To: design team
Subject: kick-off, round robot vacuum cleaner

Our retail customers want a robot that keeps flats clean while people are out. Most have hard floors and some short carpet. We build small appliances on our own lines, so drives should reach final assembly as units that are already built and tested. Plan for 100,000 machines a year. Factory cost, without the dock, is to stay under 45 euros.

Targets:
- Pass between chair legs 370 mm apart and under furniture with 90 mm of room. Weigh no more than 2.2 kg.
- Cross door thresholds of 15 mm. Drive at 0.25 m/s or more on the level.
- Sweep dirt from at least 30 mm outside the body. Reach 1,200 Pa of suction with the inlet closed.
- Hold 0.3 l of dust, weighing 0.1 kg. It is emptied from above, with the machine standing on the floor, and a fingertip pull of 6 N opens the way to it.
- Run for 90 minutes from a 14.8 V pack, at 20 W on average.
- Use our existing dock: 19 V, 0.8 A, with two sprung contacts 107 mm apart, 60 mm behind the machine's front edge, working 18 to 22 mm above the floor. A full charge takes 4 hours at most.
- Receive the dock and the remote, which send 38 kHz infrared, from any side.
- Notice a knock of 5 N from the front or either flank, and stop at stairs. Very dark carpet can look like a drop, so the owner must be able to disable drop sensing by hand.
- Last 1,000 running hours among dust and hair.
- Comply with IEC 60335-2-2. No finger may reach the fan. Plastics that enclose the battery are to be UL 94 V-0.

# The design

**What the limits add up to**

At the mass limit with a full load of dust the machine weighs 2.2 + 0.1 = 2.3 kg, or 22.6 N. I put the drive axle 48 mm behind the middle and set the caster's roller 79 mm ahead of the middle. With the centre of mass 16 mm behind the middle, a quarter of the weight rests on the caster (5.7 N) and 8.5 N on each drive wheel.

The hardest case is a square 15 mm sill. A 64 mm wheel then lifts its load on a lever of √(32² − 17²) = 27 mm, which takes 0.23 N m per wheel. The battery must give 20 W × 1.5 h = 30 Wh.

**Stacking bin, fan and battery under 90 mm**

A round body has no corners that catch on chair legs. Dust has to leave upward, so the bin sits in the middle under a hinged lid. Four 18650 cells give 14.8 V × 2.2 Ah = 32.6 Wh. Stacked two by two they are 37 mm high. Under the bin, that gives 15 of ground clearance + 37 + 32.6 of bin = 85 mm, and the door, chassis and lid add 6.6, which is past the limit. So the flat fan goes under the bin, the pack behind it, and the main board ahead of it.

The bin is 142 × 126 mm and keeps about 0.35 l clear of its filter shaft. Unequal corner radii (20 and 10) let it in one way only. Two magnets hold the lid with about 4 N. At the finger tab that is 4 × 188 / 210 = 3.6 N, plus some of the lid's weight.

**Sweeping wide on 20 W**

The fan takes up to 15 W, which leaves 5 W for everything else. A driven roller brush would do better on carpet, but it needs power that isn't there, another geared drive that the cost aim doesn't allow, and regular hair cutting. I use two side brushes and a passive nozzle instead.

Each brush axis lies 119 mm from the middle and the tufts reach 83 mm, so they sweep 202 − 165 = 37 mm past the rim. The brush motor gives 1.2 mN m × 27.6 × 0.75 = 0.025 N m, or 0.3 N at the tips, at 165 rpm.

The nozzle is 280 mm wide and stands on a rubber blade that touches the floor along its whole length. It floats 3.5 mm up and 0.4 mm down on its hooks, so it follows small unevenness in the floor. Its mouth is 75 × 11 mm.

The impeller's tips run at 33 mm × 1,571 rad/s = 52 m/s. Half of ρu² gives about 1,600 Pa, still to be tested. At an estimated 5.3 l/s the air leaves the top of the nozzle's tube at over 8 m/s. The fan motor is brushless with ball bearings, because brushes at 15,000 rpm would wear too fast for 1,000 hours. It needs 0.007 N m × 1,571 = 11 W at the shaft. Slots of 3.4 mm guard the inlet, and a magnet in the bin tells the board that the bin is in, without which the fan doesn't run.

**Wheels that keep their grip over a sill**

With fixed wheels, a belly resting on a sill leaves the tyres hanging. Each wheel therefore sits on an arm that pivots 50 mm behind the axle and drops 23°, which is 20 mm at the tyre. A 10 N spring on a 24 mm lever gives 240 N mm, or 4.8 N at the tyre. That is less than the wheel's load, so the weight keeps the arm home on the level.

Brushless gearmotors would last longer, but the cost aim decides for brushed 370-size motors with moulded acetal gears. The ratio is 43/12 × 48/12 × 46/12 = 54.9. It gives 2.5 mN m × 54.9 × 0.75 = 0.10 N m rated and 0.31 m/s. The 0.25 N m peak is 8 % above the sill's need. It puts 250 / 13.8 = 18 N on the last mesh, about 18 / (4.8 × 0.6 × 0.3) = 21 MPa at the tooth root.

The 4 mm stainless axle runs in two 684 bearings. The tyre's load acts 15.9 mm outside the outer one: 8.5 × 15.9 / 6.28 = 22 MPa. The gear cases are glass-filled nylon, which holds the gear centres stiffly. All four wheel and brush drives use the same brass pinion.

The caster has an 18 mm roller. Its swivel body reaches down to 2.5 mm above the floor as a cone of 41°, which takes steps of up to 15 mm that are too high for the roller.

**Feeling walls, stairs and the dock**

The front half of the rim is a bumper with 4 mm of travel. Two springs of 0.9 N push it out, and its guides sit in V-shaped slots. A knock on the flank therefore also moves it back, on to that side's microswitch. Six infrared sensors look ahead through the window band.

Three drop sensors look down, at the nose and ahead of each wheel. A hand-moved shutter under each one shows it a false floor on dark carpet. The all-round infrared receiver stands in a turret on the nose, which sets the 80 mm height. The charging contacts lie 19.6 mm above the floor, in recesses 107 mm apart.

**What is moulded and what is bought**

At 100,000 a year the housings are injection moulded, with draft and even walls: 2.4 mm for chassis and top shell, 1.6 to 2.2 for most covers. The chassis is V-0 PC-ABS, and the battery door and belly cover are V-0 ABS, because they enclose the cells. Most other housings are plain ABS. The windows and touch panel are polycarbonate. Tyres are moulded on to their hubs, contacts are stamped, and foam pads are die-cut.

Motors, bearings, pins, sensors, battery and filter are bought. Two sizes of thread-forming screw, 53 in all, hold the machine together.

**Wires round the bin**

The main board has a plug for each lead. The harness runs back on both sides of the bin's well in six forks, which the top shell closes. Each wheel motor's socket lies 28 mm from its arm's pivot, so its leads move only about 11 mm.

**Building and opening it**

Wheel modules, brush drives and the fan on its cover are built and tested as units. Sensors, contacts and caster go into the chassis first, then the drives, fan, main board and bin. The top shell follows, then bumper, battery, door, nozzle and brushes. The owner lifts out the bin and pulls off brushes and nozzle by hand. Two screws open the battery door.

**Against the brief**

- Size: met, 331 mm over the body, 363 across the brush tips (370 allowed), 80 high (90).
- Mass: met at an estimated 1.93 kg of 2.2.
- Thresholds: bevelled or rounded 15 mm sills are to be tested. So are square 15 mm edges: the torque has only 8 % in hand, so the drivers' 0.5 A limit may have to rise, and a smooth tyre would need a grip of 27 / 17 = 1.6. At a grip of 0.9 I expect about 8 mm from it. The tyres therefore have 20 cross lugs, 1.85 mm high at the tyre's middle, within the same diameter. For the edge to sink in that far, the gap between lugs must be 1.85 × (17 / 27 + 27 / 17) = 4.1 mm wide, and it is at least 4.7. The lug above the edge then lands on top of the sill, which pushes it straight up, so that it needs no grip. Whether the lugs catch and hold has to be tested, and they may run louder on hard floors.
- Speed: met, 0.31 m/s for 0.25 asked.
- Sweep: met diagonally ahead, 37 mm. On a straight course it is missed to the side, where the tips pass the body's widest part by only 16 mm. Along walls the controller must therefore keep swinging the nose 20° toward the wall, which turns the brush axis from 56° to 76° off its course, for 119 × sin 76° + 83 − 165.5 = 33 mm. The turn about the drive axle brings the body 48 × sin 20° = 16 mm nearer, so between swings the robot runs 20 mm off the wall. How well that picks up dirt has to be tested.
- Suction, and pick-up on short carpet: to be tested.
- Dust: lifted out from above, met. Holding 0.3 l isn't shown: only about 0.28 l lies below the filter shaft's rim, and more would cover the prefilter. The bin may have to be deeper.
- Lid pull: to be tested, about 4 N expected.
- Running time and average power: to be tested. 32.6 Wh / 20 W gives 98 minutes, a thin margin; if it fails, the fan must slow down.
- Dock contacts: met, 107 mm apart, 19.6 up (18 to 22) and 50 to 84 behind the front edge (60). Charging is to be tested: 2.2 Ah / 0.74 A is 3 hours, plus the taper.
- Infrared reception, knocks and stairs: to be tested. Disabling drop sensing by hand: to be tested, because a closed shutter lies only 0.4 mm under the sensor, which may need a higher seat.
- Life: to be tested; the brushed motors are the risk. So is the pack: 1,000 h / 1.5 h is 667 charges, and common cells fall to 80 % within 500. Both need endurance figures from their makers.
- Finger guard: met with all covers on, by slots of 3.4 mm and less. With the battery door off and the pack taken out on its lead, a finger can reach the fan through its duct, which is 34 mm wide and 13 mm high, so the duct needs guard ribs too. V-0 round the battery: met by the bay's walls, the door and the belly cover, but the PA6 battery socket must still be ordered in V-0. The fan's duct opens into the bay, and a burning cell could set a cover of plain ABS alight, so the belly cover is moulded in V-0 ABS, like the door. IEC 60335-2-2: to be tested.
- Tested drive units: built complete, but their tests are still to be set.
- Cost: not costed, which must be done before release. The brushed motors, moulded gears, shared pinion and missing roller drive serve it.

Two weak spots remain. Suction falls off toward the nozzle's ends, where the brushes must bring the dirt in. And in reverse, a pull beyond an estimated 2 N takes an arm off its stop and lifts the tail, so the reversing torque must be limited or the spring softened.

design.py (build123d, millimetres) builds the pieces and their assembly, and ends with product, the parts list, where each made piece names the folder of its shop programs. Its other words: bodies: what moves as one, the first standing still; joins: how the copies of a body hold; joints: a tree, each at 0 in the pose drawn; stops: copies that meet at the end of a range; couples: gears, screws, belts and cables; followers: pushed along until they touch; rolls: how it runs on the floor; springs: their two ends; cables: drawn only; order: each copy with the way it comes from, and how far; show: about six seconds of the product at work; along: threaded on before the wire is fixed; bends: pressed aside as the other moves; limbs: a latch, tab or flap that bends as part of its piece; yearly: how many are made in a year; spec: the ratings, loads, sizes and flows of such a product; drives: what moves each axis; tools: tool points with their payload. Part 1 of 4:

FILE: design.py
"""Round robot vacuum cleaner, 330 x 80: two sprung drive wheels, a caster, two side brushes, a floating nozzle and a lift-out bin.

The nose points to -y; the robot's left side is +x.
"""

from functools import cache
from math import acos, atan2, cos, degrees, hypot, pi, radians, sin, sqrt, tan

from build123d import *


ADD, CUT, KEEP = Mode.ADD, Mode.SUBTRACT, Mode.INTERSECT
LEFT, RIGHT = SIDES = (1, -1)


def pair(x, y):
    return [(x, y), (-x, y)]


def bearing(r, angle, centre_y=0):
    """The place at radius r, so many degrees from the nose toward the left side."""
    return (r * sin(radians(angle)), centre_y - r * cos(radians(angle)))


def step(start, length, angle):
    return (start[0] + length * cos(radians(angle)), start[1] + length * sin(radians(angle)))


# Body
WALL = 2.4  # chassis and top shell
THIN = 1.6  # gear cases, bin and small covers
GAP = 0.3  # seam between neighbouring mouldings
DRAFT = 0.6  # of bores
FLOOR = 15  # ground clearance
INSIDE = FLOOR + WALL
SEAM = 42  # chassis to top shell
R_BODY, R_FLOOR, CHAMFER_Z = 162.4, 152, 24
R_NOSE_FLOOR, R_NOSE_STEP, LOW_LEDGE = 135, 141, 21.5
R_FRONT, FRONT_DRAFT = 152, 3  # wall behind the bumper
SHOULDER = [(140.7, -10.5), (170, 1)]  # front edge of the rear half
SHELL_TOP, SHELL_RIM, R_CROWN, R_STEP = 72.3, 66.4, 122, 140.7
HIGH_LEDGE, DECK = 64.3, 67.5
TOWERS = [(0, -139.7), *pair(90.6, -102), *pair(136.2, 16.6), *pair(90.6, 115.8)]
TOWER_D, TOWER_SEAT = 7.2, 50
VENT_R, VENT_FROM, VENT_PITCH, VENTS = 157, 97.3, 2.6, 5  # left flank, degrees from the nose
NOSE_RIB_X, NOSE_RIB_Y, NOSE_RIB_FOOT = 27.5, -125.5, 13.5
SPRUE_AT = (0, -47)  # the chassis' sprue is clipped above the nozzle
FLOOR_RIBS = [(0, 77, -53, -53), (77, 77, -53, 88), (50, 50, -4, 88), (14, 77, -4, -4), (50, 77, 26, 26), (42, 77, 88, 88)]  # x and y from and to

# Thread-forming screws: diameter, pilot hole, clearance hole, boss
BIG, BIG_PILOT, BIG_CLEAR, BIG_BOSS = 2.9, 2.3, 3.3, 6.2
SMALL, SMALL_PILOT, SMALL_CLEAR, SMALL_BOSS = 2.2, 1.75, 2.5, 4.4
CLIP_GROOVE_D, CLIP_GROOVE_W = 3.2, 0.65  # for the clip DIN 6799 3.2
PAD_T = 3.2  # foam pads
PEG, PEG_HOLE = 2.1, 2  # pegs locate the switches, sensors and trim

# Bumper
BUMP = 4  # travel
R_BUMPER, R_BUMPER_IN, BUMPER_WALL = 165, 146.5, 2
BUMPER_LIP, BUMPER_EDGE, BUMPER_FLANK, BUMPER_TOP, PAD_TOP = 60, 63.5, 67, 72, 72.6
BUMPER_END = [(144, -21), (170, -11.4)]
BUMPER_NOSE, BUMPER_NOSE_X = -138, 37
PADS = [(48.5, 13.5, 71), (82.5, 17, PAD_TOP)]  # degrees from the nose, half width, top
WINDOW_FOOT, WINDOW_TOP, WINDOW_ANGLE, R_WINDOW, WINDOW_WALL = 23.4, 61, 83.6, 163.4, 2.5
STRIP_FLAT, R_STRIP_IN, R_STRIP_CREASE, STRIP_EDGE, STRIP_TOP = 15.5, 144, 154.5, 21, 26.5
STRIP_SCREWS = [bearing(156.6, s * a) for a in (25, 39.6, 74) for s in SIDES]
STRIP_SEAT, STRIP_BORE, STRIP_TOWER = 46, 5.8, 8.3
GUIDE_X, GUIDE_Y, GUIDE_W, GUIDE_L = 142, -31, 2.4, 6
BUMP_ASIDE, GUIDE_VEE = 1.7, 0.75  # the bumper's travel to either side
TURRET_Y, TURRET_D, COLLAR_D, COLLAR_TOP, HEIGHT = -152.3, 17.4, 25, 73.2, 80
BUMP_SPRING_X, BUMP_SPRING_Z, BUMP_SPRING_D, BUMP_SPRING_FRONT, BUMP_SPRING_LENGTH = 44, 38.5, 6, -150.5, 24
BUMP_SWITCH_ANGLE, BUMP_SWITCH_R, BUMP_SWITCH_Z, PUSHER_R = 52, 144.3, 35.8, 155

# Lid, trim and panel
LID_TIP, LID_WAIST, LID_CORNER, LID_REAR, LID_CORNER_R = (86.3, -85.2), (95, 2), (85.3, 110), 116, 24
LID_EDGE, LID_TOP, LID_WALL, LID_CROWN_Y, LID_CROWN_R = 69.9, 74.5, 2, 15, 4000
BEVEL_SIDE, BEVEL_REAR = 20, 13
DISH_Y, DISH_SEAM_R, DISH_R, DOME_R, DISH_DEPTH = 43, 40, 28, 11, 3.2
DISH_HOLES, DISH_RINGS = 18, [(13.4, 1.3), (15.6, 1.6), (18, 1.9), (20.7, 2.3), (23.7, 2.6)]  # radius, diameter
TRIM_W, TRIM_KNEE, TRIM_END, TRIM_TOP = 4.6, (95.5, -64), (116, -90), 71.6
GRIP_FRONT, GRIP_REAR, GRIP_Y, GRIP_FLOOR, TAB_HALF, TAB_FOOT, TAB_REACH = 29, 20, 133, 60.7, 17, 66, 4.5
TRIM_PEGS = [*pair(100, -85), *pair(97.3, 2)]
PANEL_REAR, PANEL_CORNER, PANEL_NOSE, PANEL_NOSE_X, PANEL_TOP = (71, -70.3), (98, -100.9), -132, 37.5, 72.9
SOUND_HOLE = (-35, -111)
PANEL_SCREWS, PANEL_SEAT, PANEL_WELL, PANEL_WELL_FOOT = [*pair(80, -92), *pair(52, -121)], 64.5, 5.6, 62.7
KEYS, KEY_D = [(-22, -113), (0, -113), (22, -113)], 9
HINGE_X, HINGE_Y, HINGE_R, HINGE_W, HINGE_TAIL, HINGE_PIN, LID_OPEN = 66, -92, 23.4, 6, 22, 4, 100
MAGNET_Y, MAGNET_D, MAGNET_H, MAGNET_SUNK = 96, 6, 3, 0.9  # the lower one is sunk, so that the pair pulls with about 4 N

# Drive: places along the arm are (y, z); widths are measured outward from the arm's middle
ARM_X, ARM_HALF, DRUM_R, NECK_R = 96.7, 8.5, 16.5, 14.5
AXLE, PIVOT, ARM_DROP = (48, 32), (98, 24), 23
TYRE_D, TYRE_W, TYRE_X, RIM_D = 64, 17, 113.3, 57
TYRE_LUGS, LUG_H, LUG_GAP = 20, 2, 5  # the edge of a square sill sinks in between two lugs
FINE, COARSE, SHIFT, BACKLASH = 0.5, 0.6, 0.3, 0.1  # modules; pinions are shifted out and wheels in
PINION_TEETH, PINION_W, PINION_BORE, KNURLED_D = 12, 3.4, 2, 2.06  # a reamed bore on the motor's knurled shaft
FIRST_LEVELS, SECOND_LEVELS, OUTPUT_LEVELS = (-6.3, -3.3, 0.9), (-2.8, 0.6, 6.3), (1.2, 6)  # faces of the wheels and pinions
FIRST_TEETH, SECOND_TEETH, OUTPUT_TEETH = (43, 12), (48, 12), 46  # 55 : 1
SECOND = step(AXLE, COARSE * (OUTPUT_TEETH + SECOND_TEETH[1]) / 2, 35)
FIRST = step(SECOND, FINE * (SECOND_TEETH[0] + FIRST_TEETH[1]) / 2, 0)
MOTOR = step(FIRST, FINE * (FIRST_TEETH[0] + PINION_TEETH) / 2, 0)
CASE_SCREWS = [(41, 49.5), (MOTOR[0] + 9, MOTOR[1])]
BEARING_D, BEARING_W, BEARING_AT, AXLE_BOSS_D = 9, 4, 7.2, 12.4
AXLE_D, AXLE_FLAT, AXLE_FROM, AXLE_GROOVE, AXLE_TO = 4, 1.4, -11, 29.7, 32
PIVOT_D, PIVOT_L, PIVOT_HALF, GEAR_PIN, GEAR_PIN_L = 4, 40, 16.8, 2, 14
CAN_D, WHEEL_CAN, BRUSH_CAN, CAN_SCREWS, SHAFT_D = 24.4, 30.8, 18.4, 8.5, 2
SPRING_X, SPRING_Z, SPRING_D, SPRING_POST, SPRING_PEG, HOOK_D = 109.8, 48, 4.8, 14.5, 105.5, 3.4
WHEEL_SPRING_LENGTH = SPRING_PEG - SPRING_POST - HOOK_D  # clear between post and peg; each hook reaches HOOK_D further
WELL_FRONT, WELL_REAR, WELL_OUT = 14.5, 82, 131.3
PLATE_HALF, PLATE_FRONT, PLATE_REAR, PLATE_EAR, PLATE_EAR_D, PLATE_SEAT = 15.6, 17.5, 104, 13.5, 12.4, 19.6
PLATE_BOSS_TOP = PLATE_SEAT + 10.5
LAND_OUT, LAND_REAR = 114.5, 111.5  # the floor runs on flat round the plate's rear corner
SADDLE_OFFSET, RETAINER_REACH, RETAINER_END = 19.2, 8.3, 11.9
DROP_SWITCH_AT = (69, 66.4, 26.2)  # the motor presses its lever in the last 5 degrees of the drop

# Side brushes; the drive's places are measured from the brush's axis
BRUSH_X, BRUSH_Y, BRUSH_R, BRUSH_PHASE = 98.7, -66.5, 83, {LEFT: -95, RIGHT: -76}
BRUSH_WELL_D, BRUSH_WELL_TOP, HUB_D, HUB_FOOT, HUB_RIM, HUB_TOP = 34, 21, 26, 5, 17, 19
TUFTS, TUFT_D, TUFT_HOLE, TUFT_Z, TUFT_DIP, TUFT_DEPTH = 6, 2.8, 2.75, 7.5, 18, 5
STUB_AF, STUB_FOOT, STUB_NECK, STUB_SLIT, BRUSH_SHAFT = 5.9, 10, 14.5, 1.8, 8
BARB_Z, BARB_R, BARB = 11.4, 2.9, 0.3  # the brush snaps over the split stub
IDLER_TEETH, BRUSH_TEETH = (57, 11), 64  # 28 : 1
IDLER_Y = FINE * (BRUSH_TEETH + IDLER_TEETH[1]) / 2
BRUSH_MOTOR_Y = IDLER_Y + FINE * (IDLER_TEETH[0] + PINION_TEETH) / 2
BRUSH_CASE_R, BRUSH_CASE_FOOT, BRUSH_CASE_TOP, BRUSH_EARS = 18.6, BRUSH_WELL_TOP + WALL, 33, pair(20.3, IDLER_Y)

# Caster
CASTER_Y, CASTER_D, CASTER_ROOF, CASTER_TRAIL, CASTER_WALL = -88.4, 43, 31, 9, 1.8
ROLLER_D, ROLLER_W, ROLLER_END, ROLLER_PIN = 18, 17, 8.8, 3
CASTER_FOOT = 2.5  # the cone, a ramp of 41 degrees, takes any higher step before the roller does
STEM_D, STEM_FOOT, STEM_COLLAR, STEM_COLLAR_T, SOCKET_TOP = 4, 22, 29, 1.2, 41

# Nozzle
FLOAT, SAG = 3.5, 0.4  # it stands on its blade; travel up, and down to its hooks
NOZZLE_HALF, NOZZLE_FRONT, NOZZLE_BAR, NOZZLE_REAR = 140, -85, -43, -10
NOZZLE_SOLE, NOZZLE_FACE, NOZZLE_BACK = 4.2, 7.6, 9.6
MOUTH_Y, MOUTH_L, MOUTH_W = -23.3, 75, 11
TUBE_TOP, TUBE_TAPER, THROAT_L, THROAT_W, INLET_L, INLET_W = 27.5, 3.5, 82, 18, 74, 9.6  # the air rises in the tube and the bin's inlet, not in the wider throat
BEAD_SOLE, BEAD_GATE = 2.2, 40  # the front bead is low along the wings, and lets crumbs in ahead of the mouth
BLADE_Y, BLADE_T, BLADE_TOP = -15, 1, 8
BLADE_LUGS, BLADE_LUG_L = (16.5, 51, 81, 121), 11
WING_RIBS, WING_RIB_R, WING_RIB_PITCH = 9, 31, 4.6
HOOKS, HOOK_W, HOOK_SEAT = [(37, NOZZLE_FRONT, -1), (62, NOZZLE_REAR, 1)], 7, 22  # x, y, way of the barb

# Fan and covers underneath
FAN_Y, FAN_R, FAN_BLADES, FAN_INLET, FAN_ROOF, GUARD_PITCH = 42.5, 33, 19, 44, 28, 4.8
VOLUTE, VOLUTE_R, DUCT_HALF = (3, 44.5), 41, 17
FAN_LEAD, GROMMET_D = (8, 89), 12  # the hole passes the plug of the fan's lead
FAN_SEAT, FAN_FLANGE, FAN_ROTOR_D, FAN_SCREWS = 14, 1.5, 28, [step((0, FAN_Y), 18.5, a) for a in (30, 150, 270)]
BELLY_R, BELLY_FRONT, BELLY_REAR, BELLY_HALF, BELLY_FOOT, BELLY_WALL = 55, -5, 97, 40.5, 7, 1.8
BELLY_SCREWS = pair(35.3, 91)
DOOR_EDGE = [(72.2, 99.5), (72.2, 106.2), (85, 115), (84, 170)]
DOOR_ROOF, DOOR_WALL, SOCKETS, SOCKET_D = 23, 2.2, pair(51, 121), 16
DOOR_SLOT_PITCH, DOOR_SLOT_ROWS = 5, [(10, 121.2), (14, 138.7)]  # count, y
PACK_L, CELL_D, PACK_Y, PACK_FOOT = 70, 18.5, 122, 19.4
BAY_HALF, BAY_FRONT, BAY_REAR = 43, 102, 142
BAY_SOCKET, SOCKET_W, SOCKET_L, SOCKET_WELL_D, SOCKET_ROOF, SOCKET_HEAD = (-63, 130), 6, 10.4, 23, 33, 43  # finger and thumb reach round the pack's plug
BAY_ROOF = PACK_FOOT + 2 * CELL_D

# Bin
BIN_HALF, BIN_FRONT, BIN_REAR, BIN_FOOT, BIN_TOP, BIN_PLAY = 71, -57, 69, 32.5, 63.5, 0.6
BIN_FRONT_R, BIN_REAR_R = 20, 10  # unequal corners key the bin in its well, and the cover on the bin
BIN_PADS, BIN_MAGNET = [*pair(56, -45), *pair(56, 58)], (17.5, 49)  # the magnet's x and z
LIP_REACH, LIP_PRESS = 6, 0.5  # of the seals under the bin
CHIMNEY_TOP, FLAP_HINGE, FLAP_HOLE = 48, MOUTH_Y - 7, 3
FLAP_PEGS = pair(25, FLAP_HINGE - 2.5)
NICHE, LATCH_W, LATCH_L, LATCH_X, CATCH_W = 2.8, 20, 20, 69.3, 8  # the cover's two latches
FILTER_L, FILTER_W, FILTER_H, FILTER_Y, FILTER_FOOT, FILTER_GAP, PREFILTER_T = 64, 45, 17, FAN_Y, 37, 1.5, 3
BAIL_Y, BAIL_Z, BAIL_D, BAIL_HALF, BAIL_REACH, BAIL_BEND, EAR_X, EAR_TOP = 6, 67.3, 1.6, 67.5, 40, 3.2, 63, 70.2
DIP_L, DIP_W, DIP_DEPTH = 36, 18, 5  # finger dips under the handle

# Electrics
CONTACT_X, CONTACT_FRONT, CONTACT_REAR, CONTACT_W, CONTACT_ROOF = 53.5, -119.5, -74, 16, 20
CONTACT_T, CONTACT_STRIP, CONTACT_SCREW_Y, CONTACT_TAB_Y = 0.4, 8, -85, -78
CLIFFS = [(-6, -127, 0), (127.5, -0.5, 0), (-127.5, -0.5, 180)]  # window's x and y, turn
SHUTTER_DOTS, SHUTTER_DOT_PITCH, SHUTTER_DOT_OFF = 4, 2.7, 6.4
SHUTTER_FROM, SHUTTER_L, SHUTTER_W, SHUTTER_TRAVEL, CLIFF_SEAT, CLIFF_EAR, CLIFF_SCREW = -3, 13.3, 7.6, 5.6, 20.9, 23.3, 9
EYE_ANGLES, EYE_R, EYE_SEAT = [s * a for a in (10, 34, 66) for s in SIDES], 143, 40.4
DUST_X, DUST_SEAT = 49, 24.5
SWITCH_PITCH, LEVER_AT, LEVER_L, LEVER_FREE, LEVER_DOWN = 6.5, (-5.2, -5.9), 12.8, 15, 2.3
POWER_Y, POWER_Z, POWER_TRAVEL = 155.6, 38.5, 3
BOARD_HALF, BOARD_FRONT, BOARD_REAR, BOARD_Z, BOARD_T = 60, -123, -63, 47, 1.6
BOARD_SCREWS, BOARD_HOLE = [*pair(55.5, -118.5), *pair(55.5, -67.5)], 2.7
TOUCH_HALF, TOUCH_FRONT, TOUCH_REAR, TOUCH_T, TOUCH_PEGS = 44, -121, -85, 1, pair(40, -103)
TOUCH_PLUG, RECEIVER_SOCKET = (0, -91), (0, TURRET_Y - 2.7, 65)
LANE_GAP, LANE_PITCH, LANE_TOP, ROW_PITCH = 5.4, 1.7, DECK - 4, 1.9  # the harness runs beside the bin's well, in two columns
FORK_ANGLE, FORK_YS, FORK_SLOT, FORK_FLOOR = 30, (-14, 55), 3.6, 54.3  # the forks that hold it
HANDS = [(LEFT, "left", 1), (RIGHT, "right", 2)]  # side, word, number of the copy
PLUG_FRONT, PLUG_REAR, PLUG_SIDE = BOARD_FRONT + 4.5, BOARD_REAR - 5, BOARD_HALF - 4.5  # rows of plugs on the main board
PLUGS = {"battery": (-30, PLUG_REAR), "main switch": (-19.5, PLUG_REAR), "dock": (0, PLUG_REAR), "fan": (29, PLUG_REAR), "touch": (26, -106), "receiver": (11, PLUG_FRONT), "nose drop": (-12, PLUG_FRONT)}
for side, hand, _ in HANDS:
    PLUGS |= {f"{hand} {name}": (side * x, PLUG_REAR) for name, x in (("dust", 9), ("wheel", 43.5))}
    PLUGS |= {f"{hand} {name}": (side * x, PLUG_FRONT) for name, x in (("eye 1", 25), ("eye 2", 42))}
    PLUGS |= {f"{hand} {name}": (side * PLUG_SIDE, y) for name, y in (("brush", -75.5), ("lift", -83.3), ("drop", -92), ("eye 3", -101.7), ("bump", -110.5))}


# ---------------------------------------------------------------- sketches and features


class Via(tuple):
    """A point that an arc passes through, between two corners of an outline."""


def via(x, y):
    return Via((x, y))


def outline(*points):
    """A closed sketch through corners (x, y) or (x, y, radius); via() between two corners makes an arc."""
    if isinstance(points[0], Via):
        points = (*points[1:], points[0])
    with BuildSketch() as sketch:
        with BuildLine():
            last, through = points[0], None
            for point in (*points[1:], points[0]):
                if isinstance(point, Via):
                    through = tuple(point)
                    continue
                ThreePointArc(last[:2], through, point[:2]) if through else Line(last[:2], point[:2])
                last, through = point, None
        make_face()
        for x, y, radius in (p for p in points if len(p) == 3):
            fillet(sketch.vertices().sort_by_distance((x, y, 0))[0], radius)
    return sketch.sketch


def symmetric(*half):
    """An outline from its half on +x."""
    return outline(*half, *(type(p)((-p[0], *p[1:])) for p in reversed(half) if p[0]))


def block(x0, x1, y0, y1, radius=0):
    with BuildSketch() as sketch:
        with Locations(((x0 + x1) / 2, (y0 + y1) / 2)):
            RectangleRounded(abs(x1 - x0), abs(y1 - y0), radius) if radius else Rectangle(abs(x1 - x0), abs(y1 - y0))
    return sketch.sketch


def discs(d, places=((0, 0),)):
    with BuildSketch() as sketch:
        with Locations(*places):
            Circle(d / 2)
    return sketch.sketch


def slots(length, width, places=((0, 0),), turn=0):
    with BuildSketch() as sketch:
        with Locations(*places):
            SlotOverall(length, width, rotation=turn)
    return sketch.sketch


def hexagon(across_flats):
    with BuildSketch() as sketch:
        RegularPolygon(across_flats / 2, 6, major_radius=False)
    return sketch.sketch


def link(a, ra, b, rb):
    """Two circles and their common tangents."""
    way, open_ = degrees(atan2(b[1] - a[1], b[0] - a[0])), degrees(acos((ra - rb) / hypot(b[0] - a[0], b[1] - a[1])))
    return outline(step(a, ra, way + open_), via(*step(a, ra, way + 180)), step(a, ra, way - open_), step(b, rb, way - open_), via(*step(b, rb, way)), step(b, rb, way + open_))


def grown(sketch, by):
    if not by:
        return sketch
    with BuildSketch() as result:
        add(sketch)
        offset(amount=by, kind=Kind.INTERSECTION)
    return result.sketch


def spread(sketch, places):
    with BuildSketch() as result:
        with Locations(*places):
            add(sketch)
    return result.sketch


def mirrored(sketch):
    """The sketch and its mirror image on the other side of the robot."""
    with BuildSketch() as result:
        add(sketch)
        mirror(about=Plane.YZ)
    return result.sketch


def facing(r, angle, centre_y=0, z=0):
    """A frame at bearing(r, angle) whose -y points outward."""
    return Location((*bearing(r, angle, centre_y), z), (0, 0, angle))


def prism(sketch, z0, z1, draft=0):
    """The sketch at z0, drawn to z1; it narrows by the draft on its way."""
    way = Vector(0, 0, abs(z1 - z0))
    faces = [face if face.normal_at().Z > 0 else -face for face in sketch.faces()]
    solids = [Solid.extrude_taper(face, way, draft) if draft else Solid.extrude(face, way) for face in faces]
    return [(solid if (solid.center().Z > 0) == (z1 > z0) else solid.mirror(Plane.XY)).moved(Pos(0, 0, z0)) for solid in solids]


def pull(sketch, z0, z1, draft=0, mode=ADD):
    """Extrudes a sketch along z in the open BuildPart."""
    add(Compound(prism(sketch, z0, z1, draft)), mode=mode)


def across(section, x0, x1, mode=ADD):
    """Extrudes a (y, z) section along x in the open BuildPart."""
    extrude(Plane.YZ.offset(x0) * section, x1 - x0, dir=(1, 0, 0), mode=mode)


def turned(*profile, places=((0, 0),), mode=ADD):
    """Revolves an (r, z) profile about upright axes in the open BuildPart."""
    solid = Solid.revolve((Plane.XZ * outline(*profile)).face(), 360, Axis.Z)
    add(Compound([solid.moved(Pos(*place)) for place in places]), mode=mode)


def posts(places, d, root, tip, draft=0.6, mode=ADD):
    """Round bosses or cores that measure d at their tip."""
    turned((0, root), (d / 2 + abs(tip - root) * tan(radians(draft)), root), (d / 2, tip), (0, tip), places=places, mode=mode)


def pilots(places, d, mouth, bottom, draft=0):
    """Holes with a lead-in, for screws, pins and pegs; a drafted one measures d halfway down."""
    lead, taper = 0.3 if bottom > mouth else -0.3, abs(bottom - mouth) / 2 * tan(radians(draft))
    turned((0, mouth), (d / 2 + taper + 0.3, mouth), (d / 2 + taper, mouth + lead), (d / 2 - taper, bottom), (0, bottom), places=places, mode=CUT)


def waisted(places, d, z0, waist, z1):
    """A long bore that two drafted pins form; it measures d where they meet."""
    r0, r1 = (d / 2 + abs(z - waist) * tan(radians(DRAFT)) for z in (z0, z1))
    turned((0, z0), (r0 + 0.3, z0), (r0, z0 + 0.3), (d / 2, waist), (r1, z1 - 0.3), (r1 + 0.3, z1), (0, z1), places=places, mode=CUT)


def pegs(places, d, root, tip):
    lead = 0.3 if tip > root else -0.3
    turned((0, root), (d / 2, root), (d / 2, tip - lead), (d / 2 - 0.3, tip), (0, tip), places=places)


def teeth(module, count, shift):
    """An involute wheel of 20 degrees with one tooth on +x."""
    pitch = module * count / 2
    base, root, tip = pitch * cos(radians(20)), pitch - module * (1.25 - shift), pitch + module * (1 + shift)

    def half(r):
        angle = acos(min(base / r, 1))
        at_pitch = (module * (pi / 2 + 2 * shift * tan(radians(20))) - BACKLASH / 2) / (2 * pitch)
        return degrees(at_pitch + tan(radians(20)) - radians(20) - tan(angle) + angle)

    radii, points = (root, (root + tip) / 2 + 0.1 * module, tip), []
    for k in range(count):
        for side, order in ((-1, radii), (1, radii[::-1])):
            a, b, c = (step((0, 0), r, 360 * k / count + side * half(r)) for r in order)
            points += [a, via(*b), c]
    return outline(*points)


def mesh(phase, count, toward, other):
    """The turn at which a wheel of `other` teeth, lying in the direction `toward`, meshes with one of `count` teeth."""
    return toward + 180 + 180 / other - (phase - toward) * count / other


CLIFF_FRAMES = [Location((x, y, 0), (0, 0, turn)) for x, y, turn in CLIFFS]
EYE_FRAMES = [facing(EYE_R, angle, BUMP) for angle in EYE_ANGLES]
BUMP_SWITCH_FRAMES = [facing(BUMP_SWITCH_R, side * BUMP_SWITCH_ANGLE) for side in SIDES]
DROP_SWITCH_FRAMES = [Location((x, y, 0), (0, 0, 180)) for x, y in pair(*DROP_SWITCH_AT[:2])]
BIN_CORNER = (BIN_HALF - BIN_FRONT_R, BIN_FRONT + BIN_FRONT_R)
FORK_AT = step(BIN_CORNER, BIN_FRONT_R + LANE_GAP + LANE_PITCH / 2, FORK_ANGLE - 90)
FORK_FRAMES = [Location((side * FORK_AT[0], FORK_AT[1], 0), (0, 0, side * (FORK_ANGLE - 90))) for side in SIDES]
FORK_FRAMES += [Pos(*place) for y in FORK_YS for place in pair(BIN_HALF + LANE_GAP + LANE_PITCH / 2, y)]
BRUSHES = pair(BRUSH_X, BRUSH_Y)
BRUSH_SCREWS = [(x + u, y + v) for x, y in BRUSHES for u, v in BRUSH_EARS]
RETAINERS = [(side * (ARM_X + way * SADDLE_OFFSET), -way) for side in SIDES for way in (-1, 1)]  # x, and the way from the pin to the screw
RETAINER_SCREWS = [(x, PIVOT[0] + way * RETAINER_REACH) for x, way in RETAINERS]
SADDLE_TOP = PIVOT[1] + PIVOT_D / 2 + 0.05


def spots(frames, *points):
    """Where points given in each of these frames lie on the floor plan."""
    return [tuple((frame * Pos(*point)).position)[:2] for frame in frames for point in points]


# ---------------------------------------------------------------- chassis and covers underneath


def rear_plan(t):
    return symmetric(*((x, y + t) for x, y in SHOULDER), (170, 170))


def door_plan(by):
    return grown(symmetric(*DOOR_EDGE), by)


def socket_plan(by):
    return spread(block(-SOCKET_L / 2 - by, SOCKET_L / 2 + by, -SOCKET_W / 2 - by, SOCKET_W / 2 + by), [BAY_SOCKET])


def plate_plan(by):
    """The wheel plate's outline about x = 0, with its ear."""
    ear = PLATE_EAR_D / 2 + by
    return symmetric(via(0, PLATE_EAR - ear), (ear, PLATE_EAR), (ear, PLATE_FRONT - by), (PLATE_HALF + by, PLATE_FRONT - by, 1), (PLATE_HALF + by, PLATE_REAR + by, 1))


@cache
def hull(t):
    """The lower body's skin, moved in by t."""
    top = SEAM + (22 if t else 0)
    with BuildPart() as form:
        flare = 0.4 * (top - SEAM) / (SEAM - CHAMFER_Z)
        turned((0, FLOOR + t), (R_FLOOR - 0.4 * t, FLOOR + t), (R_BODY - 0.4 - t, CHAMFER_Z + 0.45 * t), (R_BODY - t + flare, top), (0, top))
        pull(mirrored(block(ARM_X - 10, LAND_OUT - t, WELL_REAR + 6, LAND_REAR - t, 6 - t)), CHAMFER_Z, FLOOR + t, 3)
        pull(rear_plan(t - (top + 1 - SEAM) * tan(radians(1))), top + 1, FLOOR - 1, 1, KEEP)
        turned((0, FLOOR + t), (R_NOSE_FLOOR - 0.43 * t, FLOOR + t), (R_NOSE_STEP - 0.43 * t, LOW_LEDGE + t), (0, LOW_LEDGE + t))
        pull(discs(2 * (R_FRONT - t + (top - SEAM) * tan(radians(FRONT_DRAFT))), [(0, BUMP)]), top, LOW_LEDGE + t, FRONT_DRAFT)
    return form.part


@cache
def wells(t):
    """Every well that opens downward, grown by t."""
    below, light = FLOOR - 1, 0.75 * t
    with BuildPart() as form:
        pull(discs(CASTER_D + 2.5 + 2 * t, [(0, CASTER_Y)]), below, CASTER_ROOF + t, 1)
        r = BRUSH_WELL_D / 2 + t
        turned((0, below), (r + 6.7 - t, below), (r + 6.7 - t, below + t + 0.01), (r, FLOOR + 3 + 0.6 * t), (r - 0.1, BRUSH_WELL_TOP + t), (0, BRUSH_WELL_TOP + t), places=BRUSHES)
        middle, length = (CONTACT_FRONT + CONTACT_REAR) / 2, CONTACT_REAR - CONTACT_FRONT
        pull(slots(length + 2 * t, CONTACT_W + 2 * t, pair(CONTACT_X, middle), 90), below, CONTACT_ROOF + t, 8)
        pull(discs(TOWER_D + 1.4 * t, TOWERS), below, TOWER_SEAT + t, 0.7)
        pull(discs(PLATE_EAR_D + 2 * GAP + 2 * light, pair(ARM_X, PLATE_EAR)), below, PLATE_SEAT + t, 3)
        # Fan volute, its duct, the door's recess, the battery bay and the well of its socket
        pull(discs(2 * (VOLUTE_R + light), [VOLUTE]), below, FAN_ROOF + t, 1)
        pull(block(-DUCT_HALF - light, DUCT_HALF + light, FAN_Y, BAY_FRONT + 5), below, FAN_ROOF + t, 1)
        pull(door_plan(light), below, DOOR_ROOF + t, 2)
        pull(block(-BAY_HALF - light, BAY_HALF + light, BAY_FRONT - light, BAY_REAR + light, 3 + light), below, BAY_ROOF + t, 0.8)
        pull(discs(SOCKET_WELL_D + 2 * light, [BAY_SOCKET]), DOOR_ROOF - 1, SOCKET_ROOF + t, 2)
    return form.part


@cache
def chassis_fittings():
    """Bosses, ribs and sleeves that stand on the chassis floor."""
    roof = FAN_ROOF + WALL
    with BuildPart() as inside:
        add(wells(WALL))
        for x0, x1, y0, y1 in FLOOR_RIBS:
            pull(mirrored(block(x0 - 0.8, x1 + 0.8, y0 - 0.8, y1 + 0.8)), FLOOR, INSIDE + 6, 1)
        # Throat, dust sensors, bin pads and the nozzle's hook collars
        pull(slots(THROAT_L + 6.8, THROAT_W + 6.8, [(0, MOUTH_Y)]), FLOOR, roof, 0.6)
        posts(pair(DUST_X, MOUTH_Y), SMALL_BOSS, FLOOR, DUST_SEAT)
        pegs(pair(DUST_X, MOUTH_Y), PEG_HOLE - 0.1, DUST_SEAT, DUST_SEAT + 4)
        pull(spread(block(-6, 6, -1, 1), BIN_PADS), FLOOR, BIN_FOOT, 0.6)
        for x, y, way in HOOKS:
            pull(mirrored(block(x - HOOK_W / 2 - 1.8, x + HOOK_W / 2 + 1.8, y - 4 * way, y + 1.8 * way)), FLOOR, HOOK_SEAT, 1)
        # Screws of the covers, contacts, brush drives, sensors and main board
        posts(BELLY_SCREWS, BIG_BOSS, FLOOR, FLOOR + 10)
        posts(SOCKETS, BIG_BOSS, FLOOR, DOOR_ROOF + 10.5)
        posts(pair(ARM_X, PLATE_EAR), BIG_BOSS, FLOOR, PLATE_BOSS_TOP)
        posts(pair(CONTACT_X, CONTACT_SCREW_Y), SMALL_BOSS, FLOOR, CONTACT_ROOF + 8.5)
        posts(BRUSH_SCREWS, BIG_BOSS, FLOOR, BRUSH_CASE_TOP - THIN)
        pull(spread(block(-9, 9, -0.9, 0.9), pair(BRUSH_X, BRUSH_Y + BRUSH_MOTOR_Y)), FLOOR, BRUSH_CASE_FOOT, 1)
        posts(spots(CLIFF_FRAMES, (CLIFF_SCREW, 0)), SMALL_BOSS, FLOOR, CLIFF_EAR)
        posts(spots(CLIFF_FRAMES, (-19.5, 0)), 4, FLOOR, CLIFF_SEAT)
        pegs(spots(CLIFF_FRAMES, (-19.5, 0)), PEG, CLIFF_SEAT, CLIFF_SEAT + 2)
        posts(spots(EYE_FRAMES, (0, 0)), SMALL_BOSS, FLOOR, EYE_SEAT, 0.5)
        pull(spread(block(-7, 7, -0.8, 0.8), EYE_FRAMES), FLOOR, EYE_SEAT, 0.5)
        posts(BOARD_SCREWS, SMALL_BOSS, FLOOR, BOARD_Z, 0.5)
        posts([(0, CASTER_Y)], 8, FLOOR, SOCKET_TOP)
        pull(block(-2.6, 2.6, -R_FRONT, TOWERS[0][1]), FLOOR, SEAM, 0.6)  # ties the front tower to the wall
        # Wheel wells, pivot saddles and spring posts; each post is tied to its well's front wall and to the plate's boss
        well_in = ARM_X + PLATE_HALF + GAP
        pull(mirrored(outline((well_in, WELL_REAR), (WELL_OUT, WELL_REAR), (WELL_OUT, WELL_FRONT), (SPRING_X, WELL_FRONT), (SPRING_X, WELL_FRONT - 2), (WELL_OUT + 2, WELL_FRONT - 2), (WELL_OUT + 2, WELL_REAR + 2, 2), (well_in, WELL_REAR + 2))), FLOOR, SEAM, 0.6)
        for x, way in RETAINERS:
            pull(block(x - 2.2, x + 2.2, PIVOT[0] - 4.5 * way, PIVOT[0] + RETAINER_REACH * way), FLOOR, SADDLE_TOP, 0.6)
        posts(RETAINER_SCREWS, BIG_BOSS, FLOOR, SADDLE_TOP)
        pull(spread(block(-1.2, 1.2, -7, 0), pair(SPRING_X, SPRING_POST)), FLOOR, SPRING_Z - 1, 0.6)
        posts(pair(SPRING_X, SPRING_POST), HOOK_D, FLOOR, SPRING_Z + 5, 0.5)
        pull(mirrored(block(ARM_X, SPRING_X, WELL_FRONT - 2, WELL_FRONT)), FLOOR, PLATE_BOSS_TOP, 0.6)
        # Seats of the switches
        for frames, z in ((BUMP_SWITCH_FRAMES, BUMP_SWITCH_Z), (DROP_SWITCH_FRAMES, DROP_SWITCH_AT[2])):
            pull(spread(mirrored(block(SWITCH_PITCH / 2 - 1.4, SWITCH_PITCH / 2 + 1.4, -5, 1.7)), frames), FLOOR, z, 0.6)
            pegs(spots(frames, *pair(SWITCH_PITCH / 2, 0)), PEG, z, z + 5)
        pull(block(-8.5, 8.5, POWER_Y - 5.5, R_BODY), FLOOR, SEAM, 0.6)
        # Troughs of the bumper's springs
        seat, r = BUMP_SPRING_FRONT + BUMP_SPRING_LENGTH, BUMP_SPRING_D / 2
        pull(mirrored(block(BUMP_SPRING_X - r - 2.2, BUMP_SPRING_X + r + 2.2, -150, seat + 2)), FLOOR, SEAM, 0.6)
        add(hull(WALL / 2), mode=KEEP)
    return inside.part


def wall_notches():
    """Where the bumper's springs, its switches' levers and the main switch's lever pass the wall."""
    seat, r = BUMP_SPRING_FRONT + BUMP_SPRING_LENGTH, BUMP_SPRING_D / 2
    return [
        *prism(mirrored(block(BUMP_SPRING_X - r - 0.55, BUMP_SPRING_X + r + 0.55, -150, seat + 0.35)), SEAM, BUMP_SPRING_Z - r - 0.1, 3),
        *prism(spread(block(-8, 9.5, -10, -1.4), BUMP_SWITCH_FRAMES), SEAM, BUMP_SWITCH_Z, 3),
        *prism(block(-3.3, 3.3, POWER_Y - 7, R_BODY + 2), SEAM, POWER_Z - 1.8, 3),
    ]


def guide_plan(aside=0, back=0):
    """The bumper's two guides, or with their travel the slots that they run in; the springs centre them in the V at the front."""
    half = GUIDE_W / 2 + aside
    return spread(symmetric((0, -GUIDE_L / 2), (half, GUIDE_VEE * half - GUIDE_L / 2), (half, GUIDE_L / 2 + back)), pair(GUIDE_X, GUIDE_Y))


def guide_slots():
    return guide_plan(BUMP_ASIDE, BUMP)


def make_chassis():
    roof = FAN_ROOF + WALL
    with BuildPart() as chassis:
        add(hull(0))
        add(hull(WALL), mode=CUT)
        add(chassis_fittings())
        # Forks hold the harness clear of the bin's well and the lid's hinge; the deck shuts them
        fork_top, half = DECK - WALL - 0.4, FORK_SLOT / 2
        pull(spread(block(-half - 1.6, half + 1.6, -1.25, 1.25), FORK_FRAMES), INSIDE - 0.5, fork_top, 0.55)
        pull(spread(block(-1, 1, -3.5, 3.5), FORK_FRAMES), INSIDE - 0.5, FORK_FLOOR - 2, 0.55)
        pull(spread(block(-half, half, -2, 2), FORK_FRAMES), fork_top, FORK_FLOOR, 0.55, CUT)
        add(wells(0), mode=CUT)
        # Pockets for the springs and the main switch, cored down to the floor between the ledges that carry them
        seat, r = BUMP_SPRING_FRONT + BUMP_SPRING_LENGTH, BUMP_SPRING_D / 2
        add(Compound(wall_notches()), mode=CUT)
        for slot in prism(mirrored(block(BUMP_SPRING_X - 2.2, BUMP_SPRING_X + 2.2, -150, seat - 0.2)), BUMP_SPRING_Z - r, FLOOR, 0.6):
            add(slot & hull(WALL), mode=CUT)
        pull(block(-6.2, 6.2, POWER_Y - 3.7, POWER_Y + 3.7), SEAM, POWER_Z - 3.5, 0.6, CUT)
        pull(block(-5, 5, POWER_Y - 3.4, POWER_Y + 3.4), POWER_Z - 3.5, DOOR_ROOF + WALL, 0.6, CUT)
        # Screw towers, each with a ring that centres the top shell's boss
        top = TOWER_SEAT + WALL
        turned((3.3, top), (4.6, top), (4.55, top + 1.5), (3.6, top + 1.5), places=TOWERS)
        pull(discs(BIG_CLEAR, TOWERS), TOWER_SEAT, top, mode=CUT)
        # Openings for the wheels and their plates; lugs keep each plate level
        pull(mirrored(block(ARM_X + PLATE_HALF - 1, WELL_OUT, WELL_FRONT, WELL_REAR)), FLOOR, INSIDE, mode=CUT)
        pull(spread(plate_plan(GAP), pair(ARM_X, 0)), FLOOR, FLOOR + THIN + 0.1, mode=CUT)
        pull(spread(block(-PLATE_HALF - GAP, PLATE_HALF + GAP, PLATE_FRONT - GAP, PLATE_REAR + GAP, 1), pair(ARM_X, 0)), FLOOR, PLATE_SEAT + WALL + 1, mode=CUT)
        pull(spread(mirrored(block(8, 14, PLATE_REAR - 3, PLATE_REAR + 2)), pair(ARM_X, 0)), FLOOR + THIN, INSIDE + 1)
        saddle = slots(20, PIVOT_D + 0.1, [(PIVOT[0], PIVOT[1] + 10 - PIVOT_D / 2 - 0.05)], 90) & block(0, 200, 0, SADDLE_TOP)
        for x in (ARM_X, -ARM_X):
            across(saddle, x - PIVOT_L / 2 - 0.1, x + PIVOT_L / 2 + 0.1, CUT)
        # Air way
        pull(slots(THROAT_L + 0.2, THROAT_W + 0.2, [(0, MOUTH_Y)]), roof, FLOOR, 0.5, CUT)
        pull(mirrored(block(THROAT_L / 2 - 2, THROAT_L / 2 + 4.5, MOUTH_Y - 3.2, MOUTH_Y + 3.2)), roof, DUST_SEAT, 1, CUT)
        guard = spread(block(-0.7, 0.7, -FAN_R, FAN_R), [(GUARD_PITCH * k, FAN_Y) for k in range(-4, 5)]) + block(-FAN_R, FAN_R, FAN_Y - 0.8, FAN_Y + 0.8)  # slots of 3.4 keep a child's finger off the impeller
        pull(discs(FAN_INLET, [(0, FAN_Y)]) - guard + discs(GROMMET_D, [FAN_LEAD]), FAN_ROOF, roof, mode=CUT)
        pull(block(-8.3, 8.3, BELLY_FRONT - 0.1, BELLY_FRONT + 5.2), FLOOR, INSIDE, mode=CUT)
        pull(spread(block(-2.8, 2.8, -2.1, 2.1), [facing(VENT_R, VENT_FROM + k * VENT_PITCH) for k in range(VENTS)]), FLOOR, CHAMFER_Z + 2, mode=CUT)
        for x, y, way in HOOKS:
            pull(mirrored(block(x - HOOK_W / 2 - 0.3, x + HOOK_W / 2 + 0.3, y - 2.6 * way, y + 0.2 * way)), HOOK_SEAT, FLOOR, 0.5, CUT)
        # Caster socket, brush drives, contacts, bumper guides and the battery's socket
        posts([(0, CASTER_Y)], 8, CASTER_ROOF, STEM_COLLAR + STEM_COLLAR_T)
        waisted([(0, CASTER_Y)], STEM_D + 0.12, STEM_COLLAR + STEM_COLLAR_T, CASTER_ROOF + WALL / 2, SOCKET_TOP)
        pull(discs(12.2, BRUSHES), BRUSH_WELL_TOP, BRUSH_CASE_FOOT, mode=CUT)
        pull(spread(block(-2.8, 2.8, -1.3, 0.8), pair(CONTACT_X, CONTACT_TAB_Y)), CONTACT_ROOF, CONTACT_ROOF + WALL, mode=CUT)
        pull(guide_slots(), LOW_LEDGE, LOW_LEDGE + WALL, mode=CUT)
        pull(socket_plan(0.1), SOCKET_ROOF, SOCKET_ROOF + WALL, mode=CUT)
        # Ribs that centre the battery
        ends = spread(block(0, 9, -0.8, 0.8), [(PACK_L / 2 + 0.1, PACK_Y + v) for v in (3.5, 11)])
        flanks = spread(block(-0.8, 0.8, -1.2, 1.2), [(PACK_L / 3, PACK_Y + way * (CELL_D + 1.3)) for way in SIDES])
        pull(mirrored((ends & block(0, BAY_HALF + 0.6, 0, BAY_REAR)) + flanks), BAY_ROOF + 0.5, DOOR_ROOF + 7, 0.5)
        # Drop sensors' windows with their index dots, and the ribs that guard the one at the nose
        for frame, ways in zip(CLIFF_FRAMES, (SIDES, [1], [-1])):
            dots = [(-SHUTTER_DOT_PITCH * k, way * SHUTTER_DOT_OFF) for k in range(SHUTTER_DOTS) for way in ways]
            pull(discs(1.4, spots([frame], *dots)), FLOOR, FLOOR + 0.3, 20, CUT)
        pull(spread(block(-17.5, 17, -4.9, 4.9, 2.5), CLIFF_FRAMES), FLOOR, FLOOR + 0.6, mode=CUT)
        pull(spread(block(SHUTTER_FROM - SHUTTER_L, SHUTTER_FROM + SHUTTER_TRAVEL, -SHUTTER_W / 2 - 0.2, SHUTTER_W / 2 + 0.2), CLIFF_FRAMES), FLOOR, INSIDE, mode=CUT)
        pull(slots(13, 6.5, pair(NOSE_RIB_X, NOSE_RIB_Y), 90), FLOOR + 0.2, NOSE_RIB_FOOT, 45)
        posts([SPRUE_AT], 5, FLOOR, NOSE_RIB_FOOT, 2)
        # Pilot holes
        pilots(BELLY_SCREWS, BIG_PILOT, FLOOR, FLOOR + 8.5, DRAFT)
        pilots(SOCKETS, BIG_PILOT, DOOR_ROOF, DOOR_ROOF + 9, DRAFT)
        pilots(pair(ARM_X, PLATE_EAR), BIG_PILOT, PLATE_SEAT, PLATE_SEAT + 9, DRAFT)
        pilots(pair(CONTACT_X, CONTACT_SCREW_Y), SMALL_PILOT, CONTACT_ROOF, CONTACT_ROOF + 7, DRAFT)
        pilots(BRUSH_SCREWS, BIG_PILOT, BRUSH_CASE_TOP - THIN, INSIDE + 1.5, DRAFT)
        pilots(RETAINER_SCREWS, BIG_PILOT, SADDLE_TOP, SADDLE_TOP - 8.2, DRAFT)
        pilots(spots(CLIFF_FRAMES, (CLIFF_SCREW, 0)), SMALL_PILOT, CLIFF_EAR, CLIFF_EAR - 6.3, DRAFT)
        pilots(spots(EYE_FRAMES, (0, 0)), SMALL_PILOT, EYE_SEAT, EYE_SEAT - 8, DRAFT)
        pilots(BOARD_SCREWS, SMALL_PILOT, BOARD_Z, BOARD_Z - 8, DRAFT)
    return chassis.part


def belly_plan(t):
    round_part = discs(2 * (BELLY_R - t), [(0, FAN_Y)])
    return round_part & symmetric(via(0, BELLY_FRONT + t), (40, BELLY_FRONT + 7 + t), (60, 20), (60, BELLY_REAR - 20))


@cache
def belly_form(t):
    """The faceted dome and the grille's block, moved in by t."""
    top = FLOOR - BELLY_WALL + (3 if t else 0.5)
    with BuildPart() as form:
        across(outline((BELLY_FRONT + t, top), (BELLY_FRONT + t, 12.5 + 0.5 * t), (2.5 + 0.3 * t, BELLY_FOOT + t), (BELLY_REAR, BELLY_FOOT + t), (BELLY_REAR, top)), -60, 60)
        ramp = ((71.4, BELLY_FOOT - 1 + t), (83, FLOOR - BELLY_WALL + t), (83, top))  # the rear ramp is a chevron: its tip's y, and z
        loft([Pos(0, y - 0.3 * t, z) * symmetric((0, 0), (70, -25), (70, -100)) for y, z in ramp], ruled=True, mode=KEEP)
        flanks = symmetric((33, BELLY_FOOT - 0.01 + t), (60, 13.5 + t), (60, 20))
        extrude(Plane.XZ.offset(-100) * flanks, 120, dir=(0, -1, 0), mode=KEEP)
        pull(belly_plan(t + 0.2), top, BELLY_FOOT - 1, 3, KEEP)
        pull(block(-DUCT_HALF - 0.5 + t, DUCT_HALF + 0.5 - t, 55, BELLY_REAR - 1.5 - t, 3.5 - t), top, BELLY_FOOT + 1.5 + t, 3)
    return form.part


def make_belly_cover():
    with BuildPart() as cover:
        pull(belly_plan(0) + block(-BELLY_HALF, BELLY_HALF, 60, BELLY_REAR, 1), FLOOR - BELLY_WALL, FLOOR)
        add(belly_form(0))
        add(belly_form(BELLY_WALL), mode=CUT)
        for column in range(4):  # the grille's first row follows the chevron
            x = 4.6 + 3.2 * column
            holes = spread(block(-0.8, 0.8, -1.2, 1.2), [(x, 73.8 + 3.7 * row) for row in range(6)]) + block(x - 0.8, x + 0.8, 70.5 - 0.9 * column, 71.3)
            pull(mirrored(holes), BELLY_FOOT, FLOOR, mode=CUT)
        turned((3.7, BELLY_FOOT), (4.4, BELLY_FOOT), (4.4, BELLY_FOOT + 0.3), (3.7, BELLY_FOOT + 0.3), places=[(0, FAN_Y)], mode=CUT)
        turned((3.1, FLOOR - BELLY_WALL), (4.4, FLOOR - BELLY_WALL), (4.2, FLOOR - 4), (3.2, FLOOR - 4), places=BELLY_SCREWS)
        pull(discs(BIG_CLEAR, BELLY_SCREWS), BELLY_FOOT, FLOOR, mode=CUT)
        # Fan motor's bosses, and the tongue that hooks over the floor
        posts(FAN_SCREWS, SMALL_BOSS + 0.2, BELLY_FOOT + 1, FAN_SEAT)
        pilots(FAN_SCREWS, SMALL_PILOT, FAN_SEAT, BELLY_FOOT + 1.4, DRAFT)
        y = BELLY_FRONT
        across(outline((y, FLOOR - 0.5), (y + 1.8, FLOOR - 0.5), (y + 1.7, INSIDE + 1.7), (y - 2.8, INSIDE + 1.7), (y - 2.8, INSIDE + 0.6), (y - 1.8, INSIDE + 0.05), (y, INSIDE + 0.05)), -8, 8)
    return cover.part


@cache
def door_form(t):
    """The whole hull with the door's two sockets, moved in by t."""
    with BuildPart() as form:
        add(hull(t))
        pull(discs(SOCKET_D + 1.6 * t, SOCKETS), FLOOR - 1, DOOR_ROOF - DOOR_WALL + t, 2, CUT)
    return form.part

def make_battery_door():
    with BuildPart() as door:
        add(door_form(0))
        pull(slots(48, 9, [(0, R_FLOOR + 5.5)]) & discs(2 * (R_BODY - 3.2)), DOOR_ROOF - 1.5, FLOOR + 3.2, 10)  # tail skid
        add(door_form(DOOR_WALL), mode=CUT)
        pull(door_plan(-GAP) & discs(2 * (R_BODY - 2.8)), FLOOR - 1, DOOR_ROOF, 2, KEEP)
        pull(block(-DUCT_HALF + 0.5, DUCT_HALF - 0.5, BELLY_REAR + 0.1, BAY_FRONT), FLOOR, FLOOR + DOOR_WALL)  # closes the duct
        loft([Pos(0, 0, FLOOR - 0.05) * symmetric((27.5, 111.8, 7), (62.5, 160)), Pos(0, 0, FLOOR + 0.8) * symmetric((24.5, 113, 6), (58, 159))], ruled=True, mode=CUT)
        vents = [(DOOR_SLOT_PITCH * (k - (count - 1) / 2), y) for count, y in DOOR_SLOT_ROWS for k in range(count)]
        pull(slots(13, 1.8, vents, 90), FLOOR, FLOOR + DOOR_WALL, mode=CUT)
        pull(slots(18, 1.1, [(x, 102 + 2.3 * k) for x, _ in SOCKETS for k in range(3)]), FLOOR + 0.1, FLOOR - 0.5)
        pull(discs(BIG_CLEAR, SOCKETS), FLOOR, DOOR_ROOF, mode=CUT)
    return door.part


def make_battery_pad():
    """Lies along one end of the pack, so that the exhaust passes between the pads to the door's slots."""
    with BuildPart() as pad:
        pull(block(-5, 5, -11, 11, 1), 0, PAD_T)
    return pad.part


@cache
def plate_form(t):
    """The wheel plate's cheeks, ramp and the troughs that stop the arm, moved in by t."""
    top = FLOOR + (3 if t else 0.5)
    dropped = PIVOT[1] - (PIVOT[0] - AXLE[0]) * sin(radians(ARM_DROP)) + (AXLE[1] - PIVOT[1]) * cos(radians(ARM_DROP))
    half = ARM_HALF + 2.2 - t
    with BuildPart() as form:
        y, foot = AXLE[0] + 0.6, dropped - AXLE_BOSS_D / 2 - THIN
        across(link((y, foot + 8.5), 8.5 - t, (y, 30), 9 - t), -20, 20)
        if not t:
            with BuildPart():  # a thin flange closes each end of the trough
                across(discs(24.6, [(y, foot + 12.1)]), -20, 20)
                pull(mirrored(block(PLATE_HALF - 2, PLATE_HALF + 2, 0, 100)), top, 0, 1, KEEP)
        pull(block(-PLATE_HALF + 0.2 + t, PLATE_HALF - 0.2 - t, 0, 100), top, 0, 1, KEEP)
        with BuildPart() as cheeks:
            across(outline((29 + 1.5 * t, FLOOR), via(AXLE[0] + 1, 3.2 + t), (67.8, 9 + t), (76, FLOOR + t), (76, top + 1), (29 + 1.5 * t, top + 1)), -20, 20)
            pull(block(-half, half, 0, 100), top, 0, 0.6, KEEP)
    return form.part


def axle_notch():
    """The way of the axle through the trough's ends, as the arm drops."""
    y = AXLE[0] + 0.3
    return outline((y - 3.9, FLOOR + 4), (y - 2.6, 9.2, 2.2), (y + 3.2, 9.2, 2.2), (y + 3.9, FLOOR + 4))


def make_wheel_plate():
    with BuildPart() as plate:
        pull(plate_plan(0), FLOOR, FLOOR + THIN)
        add(plate_form(0))
        add(plate_form(THIN), mode=CUT)
        pull(block(-ARM_HALF - 0.6, ARM_HALF + 0.6, 22, 66.3), FLOOR + 3, 0, 0.6, CUT)
        across(axle_notch(), -PLATE_HALF, PLATE_HALF, CUT)
        posts([(0, PLATE_EAR)], 9, FLOOR, PLATE_SEAT, 1)
        posts([(0, PLATE_EAR)], 6.2, FLOOR, PLATE_SEAT - 1.8, 1, CUT)
        pull(discs(BIG_CLEAR, [(0, PLATE_EAR)]), FLOOR, PLATE_SEAT, mode=CUT)
        for front, rear in ((PLATE_FRONT + 1, 38), (62, PIVOT[0] - 6)):  # ribs beside the arm
            pull(mirrored(block(ARM_HALF + 2, ARM_HALF + 3.4, front, rear)), FLOOR + THIN, FLOOR + 6, 0.6)
        y = PLATE_REAR  # the tongue lies on the chassis floor
        across(outline((y - 1.6, FLOOR + 1), (y, FLOOR + 1), (y, INSIDE + 0.05), (y + 2.6, INSIDE + 0.05), (y + 2.6, INSIDE + 1.3), (y - 1.5, INSIDE + 1.3)), -6, 6)
    return plate.part


def make_shutter():
    with BuildPart() as shutter:
        pull(block(SHUTTER_FROM - SHUTTER_L, SHUTTER_FROM, -SHUTTER_W / 2, SHUTTER_W / 2), FLOOR + 0.2, INSIDE)
        pull(block(SHUTTER_FROM - SHUTTER_L, SHUTTER_FROM, -SHUTTER_W / 2 - 1.1, SHUTTER_W / 2 + 1.1), INSIDE, INSIDE + 1.2)
        pull(slots(6, 1.1, [(-6 - 2.4 * k, 0) for k in range(3)], 90), FLOOR + 0.3, FLOOR - 0.3)
    return shutter.part


def make_shutter_pad():
    with BuildPart() as pad:
        pull(block(-10.5, -4, -4, 4, 0.5), CLIFF_SEAT - PAD_T, CLIFF_SEAT)
    return pad.part


CONTACT_BEND, CONTACT_TAB_H, CONTACT_TAB_W = 1.2, 7, 5
CONTACT_NOSE, CONTACT_NOSE_R, CONTACT_NECK = CONTACT_FRONT + 4, 3, CONTACT_TAB_Y - 3


def make_contact():
    """A strip under the roof of its recess; the tab reaches up to the lead."""
    t, r, y = CONTACT_T, CONTACT_BEND, CONTACT_TAB_Y
    with BuildPart() as contact:
        half = CONTACT_STRIP / 2
        pull(symmetric((half, CONTACT_NOSE, CONTACT_NOSE_R), (half, CONTACT_NECK), (CONTACT_TAB_W / 2, CONTACT_NECK), (CONTACT_TAB_W / 2, y - r)), -t, 0)
        bend = (y - r, r)
        across(outline((y - r, 0), (y - r, -t), via(*step(bend, r + t, -45)), (y + t, r), (y + t, CONTACT_TAB_H), (y, CONTACT_TAB_H), (y, r), via(*step(bend, r, -45))), -CONTACT_TAB_W / 2, CONTACT_TAB_W / 2)
        pull(discs(SMALL_CLEAR, [(0, CONTACT_SCREW_Y)]), -t, 0, mode=CUT)
    return contact.part


# ---------------------------------------------------------------- top shell, trim, panel and lid


def lid_plan(by=0, side=0, rear=0):
    """The lid's outline, run on past its tips; side and rear draw it in for the bevel."""
    x = by - side
    front = (LID_TIP[0] - 4.6 + x, LID_TIP[1] - 20)
    return symmetric(front, via(LID_WAIST[0] + x, LID_WAIST[1]), (LID_CORNER[0] + x + side / 3, LID_CORNER[1] + by - rear, LID_CORNER_R + by - side / 2), via(0, LID_REAR + by - rear))


def behind_panel(by):
    """All that lies behind the panel's rear edge."""
    run = (PANEL_CORNER[1] - PANEL_REAR[1]) / (PANEL_CORNER[0] - PANEL_REAR[0])
    return grown(symmetric(PANEL_REAR, (130, PANEL_REAR[1] + run * (130 - PANEL_REAR[0])), (130, 170)), by)


def deck_plan(t):
    """The raised part ahead of the shoulders: round, with a bay for the bumper's nose."""
    r = R_STEP - t
    return symmetric(via(0, PANEL_NOSE + t), (PANEL_NOSE_X, -sqrt(r**2 - PANEL_NOSE_X**2)), via(*bearing(r, 60)), bearing(r, 100))


def grip_plan(by):
    return symmetric((GRIP_FRONT + 5 + by, GRIP_Y - 21), (GRIP_REAR + 0.5 * by, GRIP_Y + by, 7 + by))


def trim_plan(by):
    """The outer edge of the trim, closed round the front."""
    knee = symmetric((TRIM_KNEE[0] - 0.5 + by, TRIM_KNEE[1] + 24), (TRIM_KNEE[0] + by, TRIM_KNEE[1] + 0.35 * by, 20), (TRIM_END[0] + 1.3 * by, TRIM_END[1]), (TRIM_END[0] + 1.3 * by, -170))
    return lid_plan(TRIM_W + by) + knee + grip_plan(by)


def bin_plan(by):
    return symmetric((BIN_HALF + by, BIN_FRONT - by, BIN_FRONT_R + by), (BIN_HALF + by, BIN_REAR + by, BIN_REAR_R + by))


def crown(t, mode=ADD):
    """The top shell's turned skin, moved in by t."""
    foot = SEAM - (15 if t else 0)
    flare, drop = 0.4 * (SEAM - foot) / (SHELL_RIM - SEAM), SHELL_TOP - SHELL_RIM
    edge = R_BODY - 0.4 - t
    turned((0, foot), (R_BODY - t + flare, foot), (edge, SHELL_RIM - 0.8 * t, 0.8), via((R_CROWN + edge) / 2, SHELL_TOP - drop / 4 - t), (R_CROWN, SHELL_TOP - t), (0, SHELL_TOP - t), mode=mode)


@cache
def shell_form(t):
    """The top shell's skin with its deck, moved in by t."""
    foot = SEAM - (15 if t else 0)
    with BuildPart() as form:
        pull(rear_plan(t - (SEAM - foot) * tan(radians(1))), foot, HEIGHT, 1)
        pull(deck_plan(t), HIGH_LEDGE - t - 1, HEIGHT, 1)
        crown(t, KEEP)
        pull(discs(2 * (R_FRONT - t + (SEAM - foot) * tan(radians(FRONT_DRAFT))), [(0, BUMP)]), foot, HIGH_LEDGE - t, FRONT_DRAFT)
        pull(trim_plan(GAP + t), SHELL_TOP + 0.1, DECK - t, 1, CUT)
    return form.part
